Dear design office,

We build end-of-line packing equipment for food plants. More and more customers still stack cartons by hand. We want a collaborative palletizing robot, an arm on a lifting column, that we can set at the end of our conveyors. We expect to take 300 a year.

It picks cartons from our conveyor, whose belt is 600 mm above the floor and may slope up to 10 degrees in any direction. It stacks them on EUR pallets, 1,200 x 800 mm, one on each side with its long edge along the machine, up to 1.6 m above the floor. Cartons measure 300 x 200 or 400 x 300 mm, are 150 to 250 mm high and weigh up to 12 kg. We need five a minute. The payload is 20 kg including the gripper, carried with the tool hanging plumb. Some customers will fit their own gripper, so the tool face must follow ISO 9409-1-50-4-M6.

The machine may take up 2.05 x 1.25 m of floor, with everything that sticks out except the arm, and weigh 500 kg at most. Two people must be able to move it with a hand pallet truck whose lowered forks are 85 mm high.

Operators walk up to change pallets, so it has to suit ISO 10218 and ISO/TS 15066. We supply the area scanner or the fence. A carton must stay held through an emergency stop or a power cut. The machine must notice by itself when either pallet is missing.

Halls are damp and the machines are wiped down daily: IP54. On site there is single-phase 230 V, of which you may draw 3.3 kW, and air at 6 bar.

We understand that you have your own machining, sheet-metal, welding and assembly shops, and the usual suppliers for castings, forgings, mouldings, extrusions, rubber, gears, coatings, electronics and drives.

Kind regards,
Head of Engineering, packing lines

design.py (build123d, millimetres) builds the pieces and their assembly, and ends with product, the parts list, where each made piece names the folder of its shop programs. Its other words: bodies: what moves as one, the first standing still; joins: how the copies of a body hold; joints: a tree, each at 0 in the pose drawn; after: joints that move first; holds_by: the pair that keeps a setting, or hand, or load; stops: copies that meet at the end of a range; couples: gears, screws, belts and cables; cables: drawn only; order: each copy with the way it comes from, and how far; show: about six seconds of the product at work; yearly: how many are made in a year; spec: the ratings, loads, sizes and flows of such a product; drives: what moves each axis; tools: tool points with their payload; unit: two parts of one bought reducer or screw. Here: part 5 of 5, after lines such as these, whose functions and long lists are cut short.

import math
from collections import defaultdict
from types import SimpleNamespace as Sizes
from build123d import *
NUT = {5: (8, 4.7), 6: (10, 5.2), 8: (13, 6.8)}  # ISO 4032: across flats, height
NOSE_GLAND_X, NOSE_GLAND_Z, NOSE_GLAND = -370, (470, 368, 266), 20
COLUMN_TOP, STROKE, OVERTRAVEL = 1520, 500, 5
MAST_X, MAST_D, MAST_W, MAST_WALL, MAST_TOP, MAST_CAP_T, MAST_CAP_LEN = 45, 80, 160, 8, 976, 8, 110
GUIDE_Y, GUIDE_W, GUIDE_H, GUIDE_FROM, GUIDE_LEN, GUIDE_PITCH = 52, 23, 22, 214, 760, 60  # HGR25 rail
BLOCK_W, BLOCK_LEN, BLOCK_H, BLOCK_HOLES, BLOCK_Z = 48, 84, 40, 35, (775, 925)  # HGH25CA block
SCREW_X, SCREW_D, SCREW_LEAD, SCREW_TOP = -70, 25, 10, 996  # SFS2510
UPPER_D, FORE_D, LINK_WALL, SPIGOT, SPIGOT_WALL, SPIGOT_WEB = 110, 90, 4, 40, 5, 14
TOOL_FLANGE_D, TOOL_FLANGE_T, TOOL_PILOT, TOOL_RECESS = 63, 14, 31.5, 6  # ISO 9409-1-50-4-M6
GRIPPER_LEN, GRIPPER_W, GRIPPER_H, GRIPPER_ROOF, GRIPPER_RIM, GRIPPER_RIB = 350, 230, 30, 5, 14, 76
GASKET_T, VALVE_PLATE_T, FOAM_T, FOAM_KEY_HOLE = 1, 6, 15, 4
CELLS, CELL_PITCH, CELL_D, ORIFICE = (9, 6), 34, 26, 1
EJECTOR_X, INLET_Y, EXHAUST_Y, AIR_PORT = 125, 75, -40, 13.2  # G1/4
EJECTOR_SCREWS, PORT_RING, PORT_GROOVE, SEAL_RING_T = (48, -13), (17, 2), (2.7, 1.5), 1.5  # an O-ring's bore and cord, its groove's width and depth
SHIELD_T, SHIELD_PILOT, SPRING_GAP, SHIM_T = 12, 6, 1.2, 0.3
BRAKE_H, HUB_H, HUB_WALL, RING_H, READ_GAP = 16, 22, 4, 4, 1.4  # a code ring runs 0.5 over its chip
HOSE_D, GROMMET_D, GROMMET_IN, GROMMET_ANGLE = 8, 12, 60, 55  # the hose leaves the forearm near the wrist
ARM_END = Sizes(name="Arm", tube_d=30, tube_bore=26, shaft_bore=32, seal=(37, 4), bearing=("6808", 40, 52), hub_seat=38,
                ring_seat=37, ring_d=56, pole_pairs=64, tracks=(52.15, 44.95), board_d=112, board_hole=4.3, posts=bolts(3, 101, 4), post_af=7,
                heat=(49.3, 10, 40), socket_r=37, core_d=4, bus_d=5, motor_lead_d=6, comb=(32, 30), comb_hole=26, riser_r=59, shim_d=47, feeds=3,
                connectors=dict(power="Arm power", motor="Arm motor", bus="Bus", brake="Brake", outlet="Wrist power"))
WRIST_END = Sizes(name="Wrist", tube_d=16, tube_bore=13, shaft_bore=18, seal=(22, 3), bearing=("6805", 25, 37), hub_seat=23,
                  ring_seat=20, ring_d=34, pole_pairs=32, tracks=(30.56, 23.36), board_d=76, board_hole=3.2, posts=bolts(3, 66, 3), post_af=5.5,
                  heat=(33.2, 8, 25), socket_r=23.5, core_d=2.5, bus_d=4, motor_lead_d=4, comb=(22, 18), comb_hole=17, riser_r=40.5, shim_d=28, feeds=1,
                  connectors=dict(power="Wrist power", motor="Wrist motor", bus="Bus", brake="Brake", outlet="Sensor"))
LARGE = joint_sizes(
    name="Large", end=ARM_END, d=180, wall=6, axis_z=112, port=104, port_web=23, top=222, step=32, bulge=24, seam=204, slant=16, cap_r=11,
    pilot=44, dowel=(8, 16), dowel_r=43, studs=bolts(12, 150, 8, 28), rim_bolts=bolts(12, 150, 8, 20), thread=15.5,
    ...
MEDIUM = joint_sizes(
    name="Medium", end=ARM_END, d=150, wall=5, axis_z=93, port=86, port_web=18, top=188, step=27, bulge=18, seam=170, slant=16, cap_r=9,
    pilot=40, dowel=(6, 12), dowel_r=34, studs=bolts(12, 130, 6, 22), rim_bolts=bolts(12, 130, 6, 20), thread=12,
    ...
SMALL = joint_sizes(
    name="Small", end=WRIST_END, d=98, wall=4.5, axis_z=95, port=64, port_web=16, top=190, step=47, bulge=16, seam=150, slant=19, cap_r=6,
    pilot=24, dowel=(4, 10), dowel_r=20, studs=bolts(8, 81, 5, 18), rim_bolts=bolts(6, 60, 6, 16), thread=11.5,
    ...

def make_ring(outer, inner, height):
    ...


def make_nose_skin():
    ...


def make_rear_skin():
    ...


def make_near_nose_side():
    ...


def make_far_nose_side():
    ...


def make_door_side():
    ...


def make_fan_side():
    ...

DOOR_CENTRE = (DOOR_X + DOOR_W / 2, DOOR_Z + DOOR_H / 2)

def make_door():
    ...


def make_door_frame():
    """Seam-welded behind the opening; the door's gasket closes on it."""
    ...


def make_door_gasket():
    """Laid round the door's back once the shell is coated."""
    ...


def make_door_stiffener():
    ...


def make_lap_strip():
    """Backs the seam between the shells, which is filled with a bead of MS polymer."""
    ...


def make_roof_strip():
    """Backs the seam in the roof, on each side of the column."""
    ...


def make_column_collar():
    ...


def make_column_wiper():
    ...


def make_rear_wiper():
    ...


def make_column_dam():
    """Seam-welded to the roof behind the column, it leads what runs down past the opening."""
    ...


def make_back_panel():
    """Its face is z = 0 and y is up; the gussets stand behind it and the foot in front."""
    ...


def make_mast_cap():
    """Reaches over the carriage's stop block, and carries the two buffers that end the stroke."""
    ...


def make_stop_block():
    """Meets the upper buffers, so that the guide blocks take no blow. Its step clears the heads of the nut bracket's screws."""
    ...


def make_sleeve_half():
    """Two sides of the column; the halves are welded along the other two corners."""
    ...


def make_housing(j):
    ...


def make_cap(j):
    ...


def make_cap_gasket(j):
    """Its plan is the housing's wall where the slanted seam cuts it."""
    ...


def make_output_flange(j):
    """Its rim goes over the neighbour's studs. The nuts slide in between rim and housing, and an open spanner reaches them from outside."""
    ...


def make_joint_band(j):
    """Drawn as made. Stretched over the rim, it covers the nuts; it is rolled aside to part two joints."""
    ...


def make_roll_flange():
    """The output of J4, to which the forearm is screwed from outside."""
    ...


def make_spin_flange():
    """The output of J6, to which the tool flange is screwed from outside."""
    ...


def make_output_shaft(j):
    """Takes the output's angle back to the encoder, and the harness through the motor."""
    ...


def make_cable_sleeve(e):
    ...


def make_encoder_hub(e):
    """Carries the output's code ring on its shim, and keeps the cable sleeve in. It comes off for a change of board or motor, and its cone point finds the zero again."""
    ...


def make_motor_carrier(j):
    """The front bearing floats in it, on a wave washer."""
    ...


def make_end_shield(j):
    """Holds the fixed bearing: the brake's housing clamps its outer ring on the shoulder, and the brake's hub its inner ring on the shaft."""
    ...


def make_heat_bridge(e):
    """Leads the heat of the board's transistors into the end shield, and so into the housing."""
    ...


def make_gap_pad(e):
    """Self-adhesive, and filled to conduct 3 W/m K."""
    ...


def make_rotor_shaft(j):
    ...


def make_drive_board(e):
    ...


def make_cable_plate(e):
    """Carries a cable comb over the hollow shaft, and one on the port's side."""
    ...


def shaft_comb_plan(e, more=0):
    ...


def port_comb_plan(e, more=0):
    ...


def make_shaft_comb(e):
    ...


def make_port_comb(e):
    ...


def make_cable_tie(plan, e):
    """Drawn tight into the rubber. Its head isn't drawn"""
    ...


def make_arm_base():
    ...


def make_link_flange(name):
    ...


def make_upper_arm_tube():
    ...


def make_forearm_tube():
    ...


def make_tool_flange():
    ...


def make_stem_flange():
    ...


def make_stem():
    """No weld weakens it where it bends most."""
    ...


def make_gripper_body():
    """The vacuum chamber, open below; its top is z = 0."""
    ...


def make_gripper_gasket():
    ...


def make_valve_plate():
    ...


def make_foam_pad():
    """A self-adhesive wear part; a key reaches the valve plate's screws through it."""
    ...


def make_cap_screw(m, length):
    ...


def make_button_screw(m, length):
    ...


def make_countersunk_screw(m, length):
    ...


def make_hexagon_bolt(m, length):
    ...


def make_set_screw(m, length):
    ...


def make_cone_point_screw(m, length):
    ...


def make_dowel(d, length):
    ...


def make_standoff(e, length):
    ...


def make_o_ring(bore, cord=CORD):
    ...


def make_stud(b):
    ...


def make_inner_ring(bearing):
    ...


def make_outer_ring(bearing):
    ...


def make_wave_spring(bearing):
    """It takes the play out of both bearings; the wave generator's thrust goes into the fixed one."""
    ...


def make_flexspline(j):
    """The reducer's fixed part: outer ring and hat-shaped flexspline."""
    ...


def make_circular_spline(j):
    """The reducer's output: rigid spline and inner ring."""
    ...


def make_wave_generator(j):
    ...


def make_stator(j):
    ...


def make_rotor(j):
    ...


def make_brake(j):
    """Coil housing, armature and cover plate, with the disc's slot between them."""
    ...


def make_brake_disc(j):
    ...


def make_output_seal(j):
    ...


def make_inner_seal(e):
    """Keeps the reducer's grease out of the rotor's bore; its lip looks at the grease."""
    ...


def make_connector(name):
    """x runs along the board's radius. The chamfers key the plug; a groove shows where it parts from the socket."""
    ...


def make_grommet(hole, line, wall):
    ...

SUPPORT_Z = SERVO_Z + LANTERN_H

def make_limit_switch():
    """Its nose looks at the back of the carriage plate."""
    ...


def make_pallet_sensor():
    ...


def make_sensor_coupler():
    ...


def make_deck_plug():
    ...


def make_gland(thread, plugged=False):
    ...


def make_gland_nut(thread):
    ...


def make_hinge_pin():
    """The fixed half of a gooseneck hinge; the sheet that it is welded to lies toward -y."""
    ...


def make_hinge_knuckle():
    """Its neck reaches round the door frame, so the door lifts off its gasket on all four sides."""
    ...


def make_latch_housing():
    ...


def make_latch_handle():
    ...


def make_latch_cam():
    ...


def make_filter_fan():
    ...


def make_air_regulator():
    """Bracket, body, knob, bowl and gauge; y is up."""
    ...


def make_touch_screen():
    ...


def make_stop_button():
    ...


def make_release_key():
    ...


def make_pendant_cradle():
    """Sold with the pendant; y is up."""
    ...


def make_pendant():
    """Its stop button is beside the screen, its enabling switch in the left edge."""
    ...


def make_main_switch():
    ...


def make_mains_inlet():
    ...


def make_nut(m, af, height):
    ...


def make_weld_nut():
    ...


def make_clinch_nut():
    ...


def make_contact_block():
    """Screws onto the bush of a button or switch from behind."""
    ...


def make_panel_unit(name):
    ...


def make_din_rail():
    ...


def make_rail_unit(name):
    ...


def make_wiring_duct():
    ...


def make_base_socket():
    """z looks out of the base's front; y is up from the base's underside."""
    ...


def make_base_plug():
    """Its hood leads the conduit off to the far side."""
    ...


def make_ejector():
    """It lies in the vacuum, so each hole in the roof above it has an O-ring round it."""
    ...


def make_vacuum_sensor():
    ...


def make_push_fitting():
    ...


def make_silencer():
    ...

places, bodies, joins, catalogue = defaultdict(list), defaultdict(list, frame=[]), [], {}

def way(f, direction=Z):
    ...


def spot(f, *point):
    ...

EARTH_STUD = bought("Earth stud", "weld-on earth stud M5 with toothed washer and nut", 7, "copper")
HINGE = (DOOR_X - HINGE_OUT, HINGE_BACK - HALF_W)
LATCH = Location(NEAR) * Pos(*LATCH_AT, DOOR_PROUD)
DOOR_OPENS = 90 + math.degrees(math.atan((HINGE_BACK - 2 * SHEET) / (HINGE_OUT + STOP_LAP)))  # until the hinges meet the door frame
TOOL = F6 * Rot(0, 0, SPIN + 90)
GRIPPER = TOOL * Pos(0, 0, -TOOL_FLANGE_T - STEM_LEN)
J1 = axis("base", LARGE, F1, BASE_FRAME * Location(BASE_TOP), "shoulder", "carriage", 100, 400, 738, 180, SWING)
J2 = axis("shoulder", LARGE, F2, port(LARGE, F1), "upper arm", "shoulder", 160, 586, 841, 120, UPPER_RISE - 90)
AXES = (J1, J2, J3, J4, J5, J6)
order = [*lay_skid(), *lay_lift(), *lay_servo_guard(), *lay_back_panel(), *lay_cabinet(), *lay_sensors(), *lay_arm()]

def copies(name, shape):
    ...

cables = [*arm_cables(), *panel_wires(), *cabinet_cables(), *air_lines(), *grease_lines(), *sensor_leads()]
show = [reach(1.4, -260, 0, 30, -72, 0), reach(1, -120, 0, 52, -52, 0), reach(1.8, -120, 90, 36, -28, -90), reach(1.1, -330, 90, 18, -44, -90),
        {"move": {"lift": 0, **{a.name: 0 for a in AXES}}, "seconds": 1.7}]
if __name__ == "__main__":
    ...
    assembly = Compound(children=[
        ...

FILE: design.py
        *copies("Mast cap", make_mast_cap()),  # Mast cap
        *copies("Stop block", make_stop_block()),  # Stop block
        *copies("Limit switch", make_limit_switch()),  # Limit switch
        *copies("Sleeve half", make_sleeve_half()),  # Sleeve half
        *copies("Back panel", make_back_panel()),  # Back panel
        *copies("Robot controller", make_panel_unit("Robot controller")),  # Robot controller
        *copies("Arm supply", make_panel_unit("Arm supply")),  # Arm supply
        *copies("Logic supply", make_panel_unit("Logic supply")),  # Logic supply
        *copies("Braking shunt", make_panel_unit("Braking shunt")),  # Braking shunt
        *copies("Lift drive", make_panel_unit("Lift drive")),  # Lift drive
        *copies("Mains filter", make_panel_unit("Mains filter")),  # Mains filter
        *copies("Air valve", make_panel_unit("Air valve")),  # Air valve
        *copies("Pressure switch", make_panel_unit("Pressure switch")),  # Pressure switch
        *copies("DIN rail", make_din_rail()),  # DIN rail
        *copies("Wiring duct", make_wiring_duct()),  # Wiring duct
        *copies("Breaker", make_rail_unit("Breaker")),  # Breaker
        *copies("Control supply", make_rail_unit("Control supply")),  # Control supply
        *copies("Safety relay", make_rail_unit("Safety relay")),  # Safety relay
        *copies("First contactor", make_rail_unit("First contactor")),  # First contactor
        *copies("Second contactor", make_rail_unit("Second contactor")),  # Second contactor
        *copies("Bus fuse", make_rail_unit("Bus fuse")),  # Bus fuse
        *copies("Branch fuses", make_rail_unit("Branch fuses")),  # Branch fuses
        *copies("Terminal block", make_rail_unit("Terminal block")),  # Terminal block
        *copies("Rear skin", make_rear_skin()),  # Rear skin
        *copies("Door side", make_door_side()),  # Door side
        *copies("Fan side", make_fan_side()),  # Fan side
        *copies("Lap strip", make_lap_strip()),  # Lap strip
        *copies("Roof strip", make_roof_strip()),  # Roof strip
        *copies("Door", make_door()),  # Door
        *copies("Door frame", make_door_frame()),  # Door frame
        *copies("Door gasket", make_door_gasket()),  # Door gasket
        *copies("Door stiffener", make_door_stiffener()),  # Door stiffener
        *copies("Hinge pin", make_hinge_pin()),  # Hinge pin
        *copies("Hinge knuckle", make_hinge_knuckle()),  # Hinge knuckle
        *copies("Latch housing", make_latch_housing()),  # Latch housing
        *copies("Latch handle", make_latch_handle()),  # Latch handle
        *copies("Lock nut M22", make_gland_nut(22)),  # Lock nut M22
        *copies("Latch cam", make_latch_cam()),  # Latch cam
        *copies("Filter fan", make_filter_fan()),  # Filter fan
        *copies("Air regulator", make_air_regulator()),  # Air regulator
        *copies("Touch screen", make_touch_screen()),  # Touch screen
        *copies("Stop button", make_stop_button()),  # Stop button
        *copies("Stop contacts", make_contact_block()),  # Stop contacts
        *copies("Release key", make_release_key()),  # Release key
        *copies("Release contacts", make_contact_block()),  # Release contacts
        *copies("Mode key", make_release_key()),  # Mode key
        *copies("Mode contacts", make_contact_block()),  # Mode contacts
        *copies("Pendant cradle", make_pendant_cradle()),  # Pendant cradle
        *copies("Teach pendant", make_pendant()),  # Teach pendant
        *copies("Main switch knob", make_main_switch()),  # Main switch knob
        *copies("Main switch", make_contact_block()),  # Main switch
        *copies("Mains inlet", make_mains_inlet()),  # Mains inlet
        *copies("Gland M20", make_gland(20)),  # Gland M20
        *copies("Lock nut M20", make_gland_nut(20)),  # Lock nut M20
        *copies("Nose skin", make_nose_skin()),  # Nose skin
        *copies("Near nose side", make_near_nose_side()),  # Near nose side
        *copies("Far nose side", make_far_nose_side()),  # Far nose side
        *copies("Column collar", make_column_collar()),  # Column collar
        *copies("Column wiper", make_column_wiper()),  # Column wiper
        *copies("Rear wiper", make_rear_wiper()),  # Rear wiper
        *copies("Column dam", make_column_dam()),  # Column dam
        *copies("Guard socket", make_gland(NOSE_GLAND, plugged=True)),  # Guard socket
        *copies("Gland M32", make_gland(32)),  # Gland M32
        *copies("Lock nut M32", make_gland_nut(32)),  # Lock nut M32
        *copies("Pallet sensor", make_pallet_sensor()),  # Pallet sensor
        *copies("Deck plug", make_deck_plug()),  # Deck plug
        *copies("Sensor coupler", make_sensor_coupler()),  # Sensor coupler
        *copies("Base socket", make_base_socket()),  # Base socket
        *copies("Base plug", make_base_plug()),  # Base plug
        *copies("Arm base", make_arm_base()),  # Arm base

        *copies("Large housing", make_housing(LARGE)),  # Large housing
        *copies("Large flexspline", make_flexspline(LARGE)),  # Large flexspline
        *copies("Large circular spline", make_circular_spline(LARGE)),  # Large circular spline
        *copies("Large output seal", make_output_seal(LARGE)),  # Large output seal
        *copies("Large output flange", make_output_flange(LARGE)),  # Large output flange
        *copies("Large output O-ring", make_o_ring(LARGE.gear_bore - 2.5)),  # Large output O-ring
        *copies("Large joint band", make_joint_band(LARGE)),  # Large joint band
        *copies("Large output shaft", make_output_shaft(LARGE)),  # Large output shaft
        *copies("Large motor carrier", make_motor_carrier(LARGE)),  # Large motor carrier
        *copies("Large rotor shaft", make_rotor_shaft(LARGE)),  # Large rotor shaft
        *copies("Large O-ring", make_o_ring(LARGE.web_bore - 2.5)),  # Large O-ring
        *copies("Large stator", make_stator(LARGE)),  # Large stator
        *copies("Large rotor", make_rotor(LARGE)),  # Large rotor
        *copies("Inner ring 6810", make_inner_ring(LARGE.bearing)),  # Inner ring 6810
        *copies("Outer ring 6810", make_outer_ring(LARGE.bearing)),  # Outer ring 6810
        *copies("Inner ring 6808", make_inner_ring(ARM_END.bearing)),  # Inner ring 6808
        *copies("Outer ring 6808", make_outer_ring(ARM_END.bearing)),  # Outer ring 6808
        *copies("Arm wave spring", make_wave_spring(LARGE.bearing)),  # Arm wave spring
        *copies("Large wave generator", make_wave_generator(LARGE)),  # Large wave generator
        *copies("Base brake", make_brake(LARGE)),  # Base brake
        *copies("Base brake disc", make_brake_disc(LARGE)),  # Base brake disc
        *copies("Large brake", make_brake(LARGE)),  # Large brake
        *copies("Large brake disc", make_brake_disc(LARGE)),  # Large brake disc
        *copies("Arm encoder magnet", make_ring(ARM_END.ring_d, ARM_END.ring_seat, RING_H)),  # Arm encoder magnet
        *copies("Arm shim", make_ring(ARM_END.shim_d, ARM_END.ring_seat, SHIM_T)),  # Arm shim
        *copies("Arm inner seal", make_inner_seal(ARM_END)),  # Arm inner seal
        *copies("Arm heat bridge", make_heat_bridge(ARM_END)),  # Arm heat bridge
        *copies("Arm gap pad", make_gap_pad(ARM_END)),  # Arm gap pad
        *copies("Large end shield", make_end_shield(LARGE)),  # Large end shield
        *copies("Arm drive board", make_drive_board(ARM_END)),  # Arm drive board
        *copies("Arm encoder hub", make_encoder_hub(ARM_END)),  # Arm encoder hub
        *copies("Arm cable sleeve", make_cable_sleeve(ARM_END)),  # Arm cable sleeve
        *copies("Large cap gasket", make_cap_gasket(LARGE)),  # Large cap gasket
        *copies("Arm cable plate", make_cable_plate(ARM_END)),  # Arm cable plate
        *copies("Arm shaft comb", make_shaft_comb(ARM_END)),  # Arm shaft comb
        *copies("Arm port comb", make_port_comb(ARM_END)),  # Arm port comb
        *copies("Arm shaft tie", make_cable_tie(shaft_comb_plan, ARM_END)),  # Arm shaft tie
        *copies("Arm port tie", make_cable_tie(port_comb_plan, ARM_END)),  # Arm port tie
        *copies("Large cap", make_cap(LARGE)),  # Large cap
        *copies("Upper arm tube", make_upper_arm_tube()),  # Upper arm tube
        *copies("Shoulder flange", make_link_flange("Shoulder flange")),  # Shoulder flange
        *copies("Elbow flange", make_link_flange("Elbow flange")),  # Elbow flange
        *copies("Medium housing", make_housing(MEDIUM)),  # Medium housing
        *copies("Medium flexspline", make_flexspline(MEDIUM)),  # Medium flexspline
        *copies("Medium circular spline", make_circular_spline(MEDIUM)),  # Medium circular spline
        *copies("Medium output seal", make_output_seal(MEDIUM)),  # Medium output seal
        *copies("Medium output flange", make_output_flange(MEDIUM)),  # Medium output flange
        *copies("Medium output O-ring", make_o_ring(MEDIUM.gear_bore - 2.5)),  # Medium output O-ring
        *copies("Medium joint band", make_joint_band(MEDIUM)),  # Medium joint band
        *copies("Medium output shaft", make_output_shaft(MEDIUM)),  # Medium output shaft
        *copies("Roll flange", make_roll_flange()),  # Roll flange
        *copies("Medium motor carrier", make_motor_carrier(MEDIUM)),  # Medium motor carrier
        *copies("Medium rotor shaft", make_rotor_shaft(MEDIUM)),  # Medium rotor shaft
        *copies("Medium O-ring", make_o_ring(MEDIUM.web_bore - 2.5)),  # Medium O-ring
        *copies("Medium stator", make_stator(MEDIUM)),  # Medium stator
        *copies("Medium rotor", make_rotor(MEDIUM)),  # Medium rotor
        *copies("Medium wave generator", make_wave_generator(MEDIUM)),  # Medium wave generator
        *copies("Medium brake", make_brake(MEDIUM)),  # Medium brake
        *copies("Medium brake disc", make_brake_disc(MEDIUM)),  # Medium brake disc
        *copies("Medium end shield", make_end_shield(MEDIUM)),  # Medium end shield
        *copies("Medium cap gasket", make_cap_gasket(MEDIUM)),  # Medium cap gasket
        *copies("Medium cap", make_cap(MEDIUM)),  # Medium cap
        *copies("Forearm tube", make_forearm_tube()),  # Forearm tube
        *copies("Forearm flange", make_link_flange("Forearm flange")),  # Forearm flange
        *copies("Wrist socket", make_link_flange("Wrist socket")),  # Wrist socket
        *copies("Small housing", make_housing(SMALL)),  # Small housing
        *copies("Small flexspline", make_flexspline(SMALL)),  # Small flexspline
        *copies("Small circular spline", make_circular_spline(SMALL)),  # Small circular spline
        *copies("Small output seal", make_output_seal(SMALL)),  # Small output seal
        *copies("Small output flange", make_output_flange(SMALL)),  # Small output flange
        *copies("Small output O-ring", make_o_ring(SMALL.gear_bore - 2.5)),  # Small output O-ring
        *copies("Small joint band", make_joint_band(SMALL)),  # Small joint band
        *copies("Small output shaft", make_output_shaft(SMALL)),  # Small output shaft
        *copies("Small motor carrier", make_motor_carrier(SMALL)),  # Small motor carrier
        *copies("Small rotor shaft", make_rotor_shaft(SMALL)),  # Small rotor shaft
        *copies("Small O-ring", make_o_ring(SMALL.web_bore - 2.5)),  # Small O-ring
        *copies("Small stator", make_stator(SMALL)),  # Small stator
        *copies("Small rotor", make_rotor(SMALL)),  # Small rotor
        *copies("Inner ring 6807", make_inner_ring(SMALL.bearing)),  # Inner ring 6807
        *copies("Outer ring 6807", make_outer_ring(SMALL.bearing)),  # Outer ring 6807
        *copies("Inner ring 6805", make_inner_ring(WRIST_END.bearing)),  # Inner ring 6805
        *copies("Outer ring 6805", make_outer_ring(WRIST_END.bearing)),  # Outer ring 6805
        *copies("Wrist wave spring", make_wave_spring(SMALL.bearing)),  # Wrist wave spring
        *copies("Small wave generator", make_wave_generator(SMALL)),  # Small wave generator
        *copies("Small brake", make_brake(SMALL)),  # Small brake
        *copies("Small brake disc", make_brake_disc(SMALL)),  # Small brake disc
        *copies("Wrist encoder magnet", make_ring(WRIST_END.ring_d, WRIST_END.ring_seat, RING_H)),  # Wrist encoder magnet
        *copies("Wrist shim", make_ring(WRIST_END.shim_d, WRIST_END.ring_seat, SHIM_T)),  # Wrist shim
        *copies("Wrist inner seal", make_inner_seal(WRIST_END)),  # Wrist inner seal
        *copies("Wrist heat bridge", make_heat_bridge(WRIST_END)),  # Wrist heat bridge
        *copies("Wrist gap pad", make_gap_pad(WRIST_END)),  # Wrist gap pad
        *copies("Small end shield", make_end_shield(SMALL)),  # Small end shield
        *copies("Wrist drive board", make_drive_board(WRIST_END)),  # Wrist drive board
        *copies("Arm power connector", make_connector("Arm power connector")),  # Arm power connector
        *copies("Arm motor connector", make_connector("Arm motor connector")),  # Arm motor connector
        *copies("Wrist power connector", make_connector("Wrist power connector")),  # Wrist power connector
        *copies("Wrist motor connector", make_connector("Wrist motor connector")),  # Wrist motor connector
        *copies("Bus connector", make_connector("Bus connector")),  # Bus connector
        *copies("Bus terminator", make_connector("Bus terminator")),  # Bus terminator
        *copies("Brake connector", make_connector("Brake connector")),  # Brake connector
        *copies("Sensor connector", make_connector("Sensor connector")),  # Sensor connector
        *copies("Wrist encoder hub", make_encoder_hub(WRIST_END)),  # Wrist encoder hub
        *copies("Wrist cable sleeve", make_cable_sleeve(WRIST_END)),  # Wrist cable sleeve
        *copies("Small cap gasket", make_cap_gasket(SMALL)),  # Small cap gasket
        *copies("Wrist cable plate", make_cable_plate(WRIST_END)),  # Wrist cable plate
        *copies("Wrist shaft comb", make_shaft_comb(WRIST_END)),  # Wrist shaft comb
        *copies("Wrist port comb", make_port_comb(WRIST_END)),  # Wrist port comb
        *copies("Wrist shaft tie", make_cable_tie(shaft_comb_plan, WRIST_END)),  # Wrist shaft tie
        *copies("Wrist port tie", make_cable_tie(port_comb_plan, WRIST_END)),  # Wrist port tie
        *copies("Small cap", make_cap(SMALL)),  # Small cap
        *copies("Tool flange", make_tool_flange()),  # Tool flange
        *copies("Spin flange", make_spin_flange()),  # Spin flange
        *copies("Hose grommet", make_grommet(GROMMET_D, HOSE_D, LINK_WALL + 1)),  # Hose grommet
        *copies("Stem flange", make_stem_flange()),  # Stem flange
        *copies("Stem", make_stem()),  # Stem
        *copies("Valve plate", make_valve_plate()),  # Valve plate
        *copies("Foam pad", make_foam_pad()),  # Foam pad
        *copies("Gripper body", make_gripper_body()),  # Gripper body
        *copies("Ejector", make_ejector()),  # Ejector
        *copies("Port O-ring", make_o_ring(*PORT_RING)),  # Port O-ring
        *copies("Sealing ring", make_ring(17, 13.5, SEAL_RING_T)),  # Sealing ring
        *copies("Vacuum sensor", make_vacuum_sensor()),  # Vacuum sensor
        *copies("Push fitting", make_push_fitting()),  # Push fitting
        *copies("Silencer", make_silencer()),  # Silencer
        *copies("Gripper gasket", make_gripper_gasket()),  # Gripper gasket
        *copies("Bolt M8x20", make_hexagon_bolt(8, 20)),  # Bolt M8x20
        *copies("Button screw M3x8", make_button_screw(3, 8)),  # Button screw M3x8
        *copies("Button screw M4x6", make_button_screw(4, 6)),  # Button screw M4x6
        *copies("Button screw M4x8", make_button_screw(4, 8)),  # Button screw M4x8
        *copies("Button screw M4x10", make_button_screw(4, 10)),  # Button screw M4x10
        *copies("Button screw M4x12", make_button_screw(4, 12)),  # Button screw M4x12
        *copies("Button screw M6x12", make_button_screw(6, 12)),  # Button screw M6x12
        *copies("Clinch nut M4", make_clinch_nut()),  # Clinch nut M4
        *copies("Cone point screw M3x4", make_cone_point_screw(3, 4)),  # Cone point screw M3x4
        *copies("Countersunk screw M4x10", make_countersunk_screw(4, 10)),  # Countersunk screw M4x10
        *copies("Countersunk screw M4x16", make_countersunk_screw(4, 16)),  # Countersunk screw M4x16
        *copies("Dowel 4x8", make_dowel(4, 8)),  # Dowel 4x8
        *copies("Dowel 4x10", make_dowel(4, 10)),  # Dowel 4x10
        *copies("Dowel 6x12", make_dowel(6, 12)),  # Dowel 6x12
        *copies("Dowel 8x16", make_dowel(8, 16)),  # Dowel 8x16
        *copies("Dowel 8x30", make_dowel(8, 30)),  # Dowel 8x30
        *copies("Nut M5", make_nut(5, *NUT[5])),  # Nut M5
        *copies("Nut M6", make_nut(6, *NUT[6])),  # Nut M6
        *copies("Nut M8", make_nut(8, *NUT[8])),  # Nut M8
        *copies("Screw M2.5x25", make_cap_screw(2.5, 25)),  # Screw M2.5x25
        *copies("Screw M3x10", make_cap_screw(3, 10)),  # Screw M3x10
        *copies("Screw M3x12", make_cap_screw(3, 12)),  # Screw M3x12
        *copies("Screw M3x16", make_cap_screw(3, 16)),  # Screw M3x16
        *copies("Screw M3x25", make_cap_screw(3, 25)),  # Screw M3x25
        *copies("Screw M3x30", make_cap_screw(3, 30)),  # Screw M3x30
        *copies("Screw M4x12", make_cap_screw(4, 12)),  # Screw M4x12
        *copies("Screw M4x14", make_cap_screw(4, 14)),  # Screw M4x14
        *copies("Screw M4x16", make_cap_screw(4, 16)),  # Screw M4x16
        *copies("Screw M4x20", make_cap_screw(4, 20)),  # Screw M4x20
        *copies("Screw M4x25", make_cap_screw(4, 25)),  # Screw M4x25
        *copies("Screw M5x10", make_cap_screw(5, 10)),  # Screw M5x10
        *copies("Screw M5x12", make_cap_screw(5, 12)),  # Screw M5x12
        *copies("Screw M5x16", make_cap_screw(5, 16)),  # Screw M5x16
        *copies("Screw M5x20", make_cap_screw(5, 20)),  # Screw M5x20
        *copies("Screw M5x30", make_cap_screw(5, 30)),  # Screw M5x30
        *copies("Screw M5x35", make_cap_screw(5, 35)),  # Screw M5x35
        *copies("Screw M6x12", make_cap_screw(6, 12)),  # Screw M6x12
        *copies("Screw M6x16", make_cap_screw(6, 16)),  # Screw M6x16
        *copies("Screw M6x20", make_cap_screw(6, 20)),  # Screw M6x20
        *copies("Screw M6x25", make_cap_screw(6, 25)),  # Screw M6x25
        *copies("Screw M6x45", make_cap_screw(6, 45)),  # Screw M6x45
        *copies("Screw M8x20", make_cap_screw(8, 20)),  # Screw M8x20
        *copies("Screw M8x30", make_cap_screw(8, 30)),  # Screw M8x30
        *copies("Screw M8x180", make_cap_screw(8, 180)),  # Screw M8x180
        *copies("Screw M12x30", make_cap_screw(12, 30)),  # Screw M12x30
        *copies("Screw M12x35", make_cap_screw(12, 35)),  # Screw M12x35
        *copies("Screw M12x65", make_cap_screw(12, 65)),  # Screw M12x65
        *copies("Set screw M3x4", make_set_screw(3, 4)),  # Set screw M3x4
        *copies("Standoff M3x14", make_standoff(WRIST_END, 14)),  # Standoff M3x14
        *copies("Standoff M3x16", make_standoff(WRIST_END, 16)),  # Standoff M3x16
        *copies("Standoff M3x28", make_standoff(WRIST_END, 28)),  # Standoff M3x28
        *copies("Standoff M4x14", make_standoff(ARM_END, 14)),  # Standoff M4x14
        *copies("Standoff M4x16", make_standoff(ARM_END, 16)),  # Standoff M4x16
        *copies("Standoff M4x28", make_standoff(ARM_END, 28)),  # Standoff M4x28
        *copies("Stud M5x18", make_stud(SMALL.studs)),  # Stud M5x18
        *copies("Stud M6x22", make_stud(MEDIUM.studs)),  # Stud M6x22
        *copies("Stud M8x28", make_stud(LARGE.studs)),  # Stud M8x28
        *copies("Toothed washer", make_ring(10, 5.3, 0.6)),  # Toothed washer
        *copies("Washer M5", make_ring(10, 5.3, 1)),  # Washer M5
        *copies("Washer M8", make_ring(16, 8.4, 1.6)),  # Washer M8
        *copies("Weld nut", make_weld_nut()),  # Weld nut
    ])


def arm_joint(a, on, moves):
    return {"name": a.name, "type": "hinge", "on": on, "moves": moves, "at": spot(a.f, 0, 0, 0), "axis": list(way(a.f)), "range": [-180 - a.angle, 180 - a.angle]}


def rotor_joint(a):
    return {"name": a.rotor, "type": "hinge", "on": a.housing_on, "moves": a.rotor, "at": spot(a.f, 0, 0, a.j.stator_at), "axis": list(way(a.f))}


CHAIN = ("carriage", "shoulder", "upper arm", "elbow", "forearm", "wrist", "tool")

product = {
    "name": "Collaborative carton palletizer on a lift column",
    "yearly": 300,
    "pieces": catalogue,
    "bodies": dict(bodies),
    "joins": joins,
    "joints": [
        {"name": "lift", "type": "slide", "on": "frame", "moves": "carriage", "at": [MAST_X - GUIDE_H / 2, 0, sum(BLOCK_Z) / 2], "axis": [0, 0, 1], "range": [-STROKE - OVERTRAVEL, OVERTRAVEL]},
        {"name": "lift screw", "type": "hinge", "on": "frame", "moves": "lift screw", "at": [SCREW_X, 0, SUPPORT_Z], "axis": [0, 0, 1]},
        *[arm_joint(a, on, moves) for a, on, moves in zip(AXES, CHAIN, CHAIN[1:])],
        *[rotor_joint(a) for a in AXES],
        {"name": "door", "type": "hinge", "on": "frame", "moves": "door", "at": [*HINGE, DOOR_CENTRE[1]], "axis": [0, 0, -1], "range": [0, DOOR_OPENS], "after": {"latch": 90}, "holds_by": "hand"},
        {"name": "latch", "type": "hinge", "on": "door", "moves": "latch", "at": spot(LATCH, 0, 0, 0), "axis": [0, -1, 0], "range": [0, 90], "holds_by": ["Latch housing-1", "Latch handle-1"]},
    ],
    "stops": [{"joint": "lift", "at": -STROKE - OVERTRAVEL, "between": ["Carriage plate-1", "Buffer-1"]}, {"joint": "lift", "at": OVERTRAVEL, "between": ["Stop block-1", "Buffer-3"]},
              {"joint": "door", "at": 0, "between": ["Door gasket-1", "Door frame-1"]}, {"joint": "door", "at": DOOR_OPENS, "between": ["Hinge knuckle-1", "Door frame-1"]}],
    "couples": [{"follows": "lift screw", "drive": "lift", "ratio": -360 / SCREW_LEAD, "between": ["Ball screw-1", "Ball nut-1"], "unit": True},
                *[{"follows": a.rotor, "drive": a.name, "ratio": (a.ratio + 1) * (-1 if a in (J1, J2) else 1), "between": a.wave + a.driven, "unit": True} for a in AXES]],
    "drives": [{"joint": "lift", "by": ["Lift servo-1", "Lift servo shaft-1"], "rated": 1800, "peak": 5400, "speed": 210, "brake": True},
               *[{"joint": a.name, "by": a.stator + a.magnets, "rated": a.rated, "peak": a.peak, "speed": a.speed, "brake": True} for a in AXES]],
    "tools": [{"on": "Tool flange-1", "at": spot(TOOL, 0, 0, -TOOL_FLANGE_T), "payload_kg": 20}],  # stem and gripper count in the payload, which is carried with the tool plumb
    "cables": cables,
    "order": order,
    "show": show,
    "spec": {"grams": 390000, "volts": 230, "watts": 3300, "ip": 54, "mates": [["Tool flange-1", "PCD 50"]],
             "loads": [{"on": "Gripper body-1", "newtons": 160, "way": [0.5, 0, -0.87], "at": spot(GRIPPER, 0, 0, -GRIPPER_H)}],
             "flows": [{"of": "air", "in": spot(GRIPPER, 0, CELL_PITCH / 2, -GRIPPER_H - VALVE_PLATE_T - 3), "out": spot(GRIPPER, EJECTOR_X - 40, 0, -GRIPPER_H / 2), "bore": 0.8}]},
}
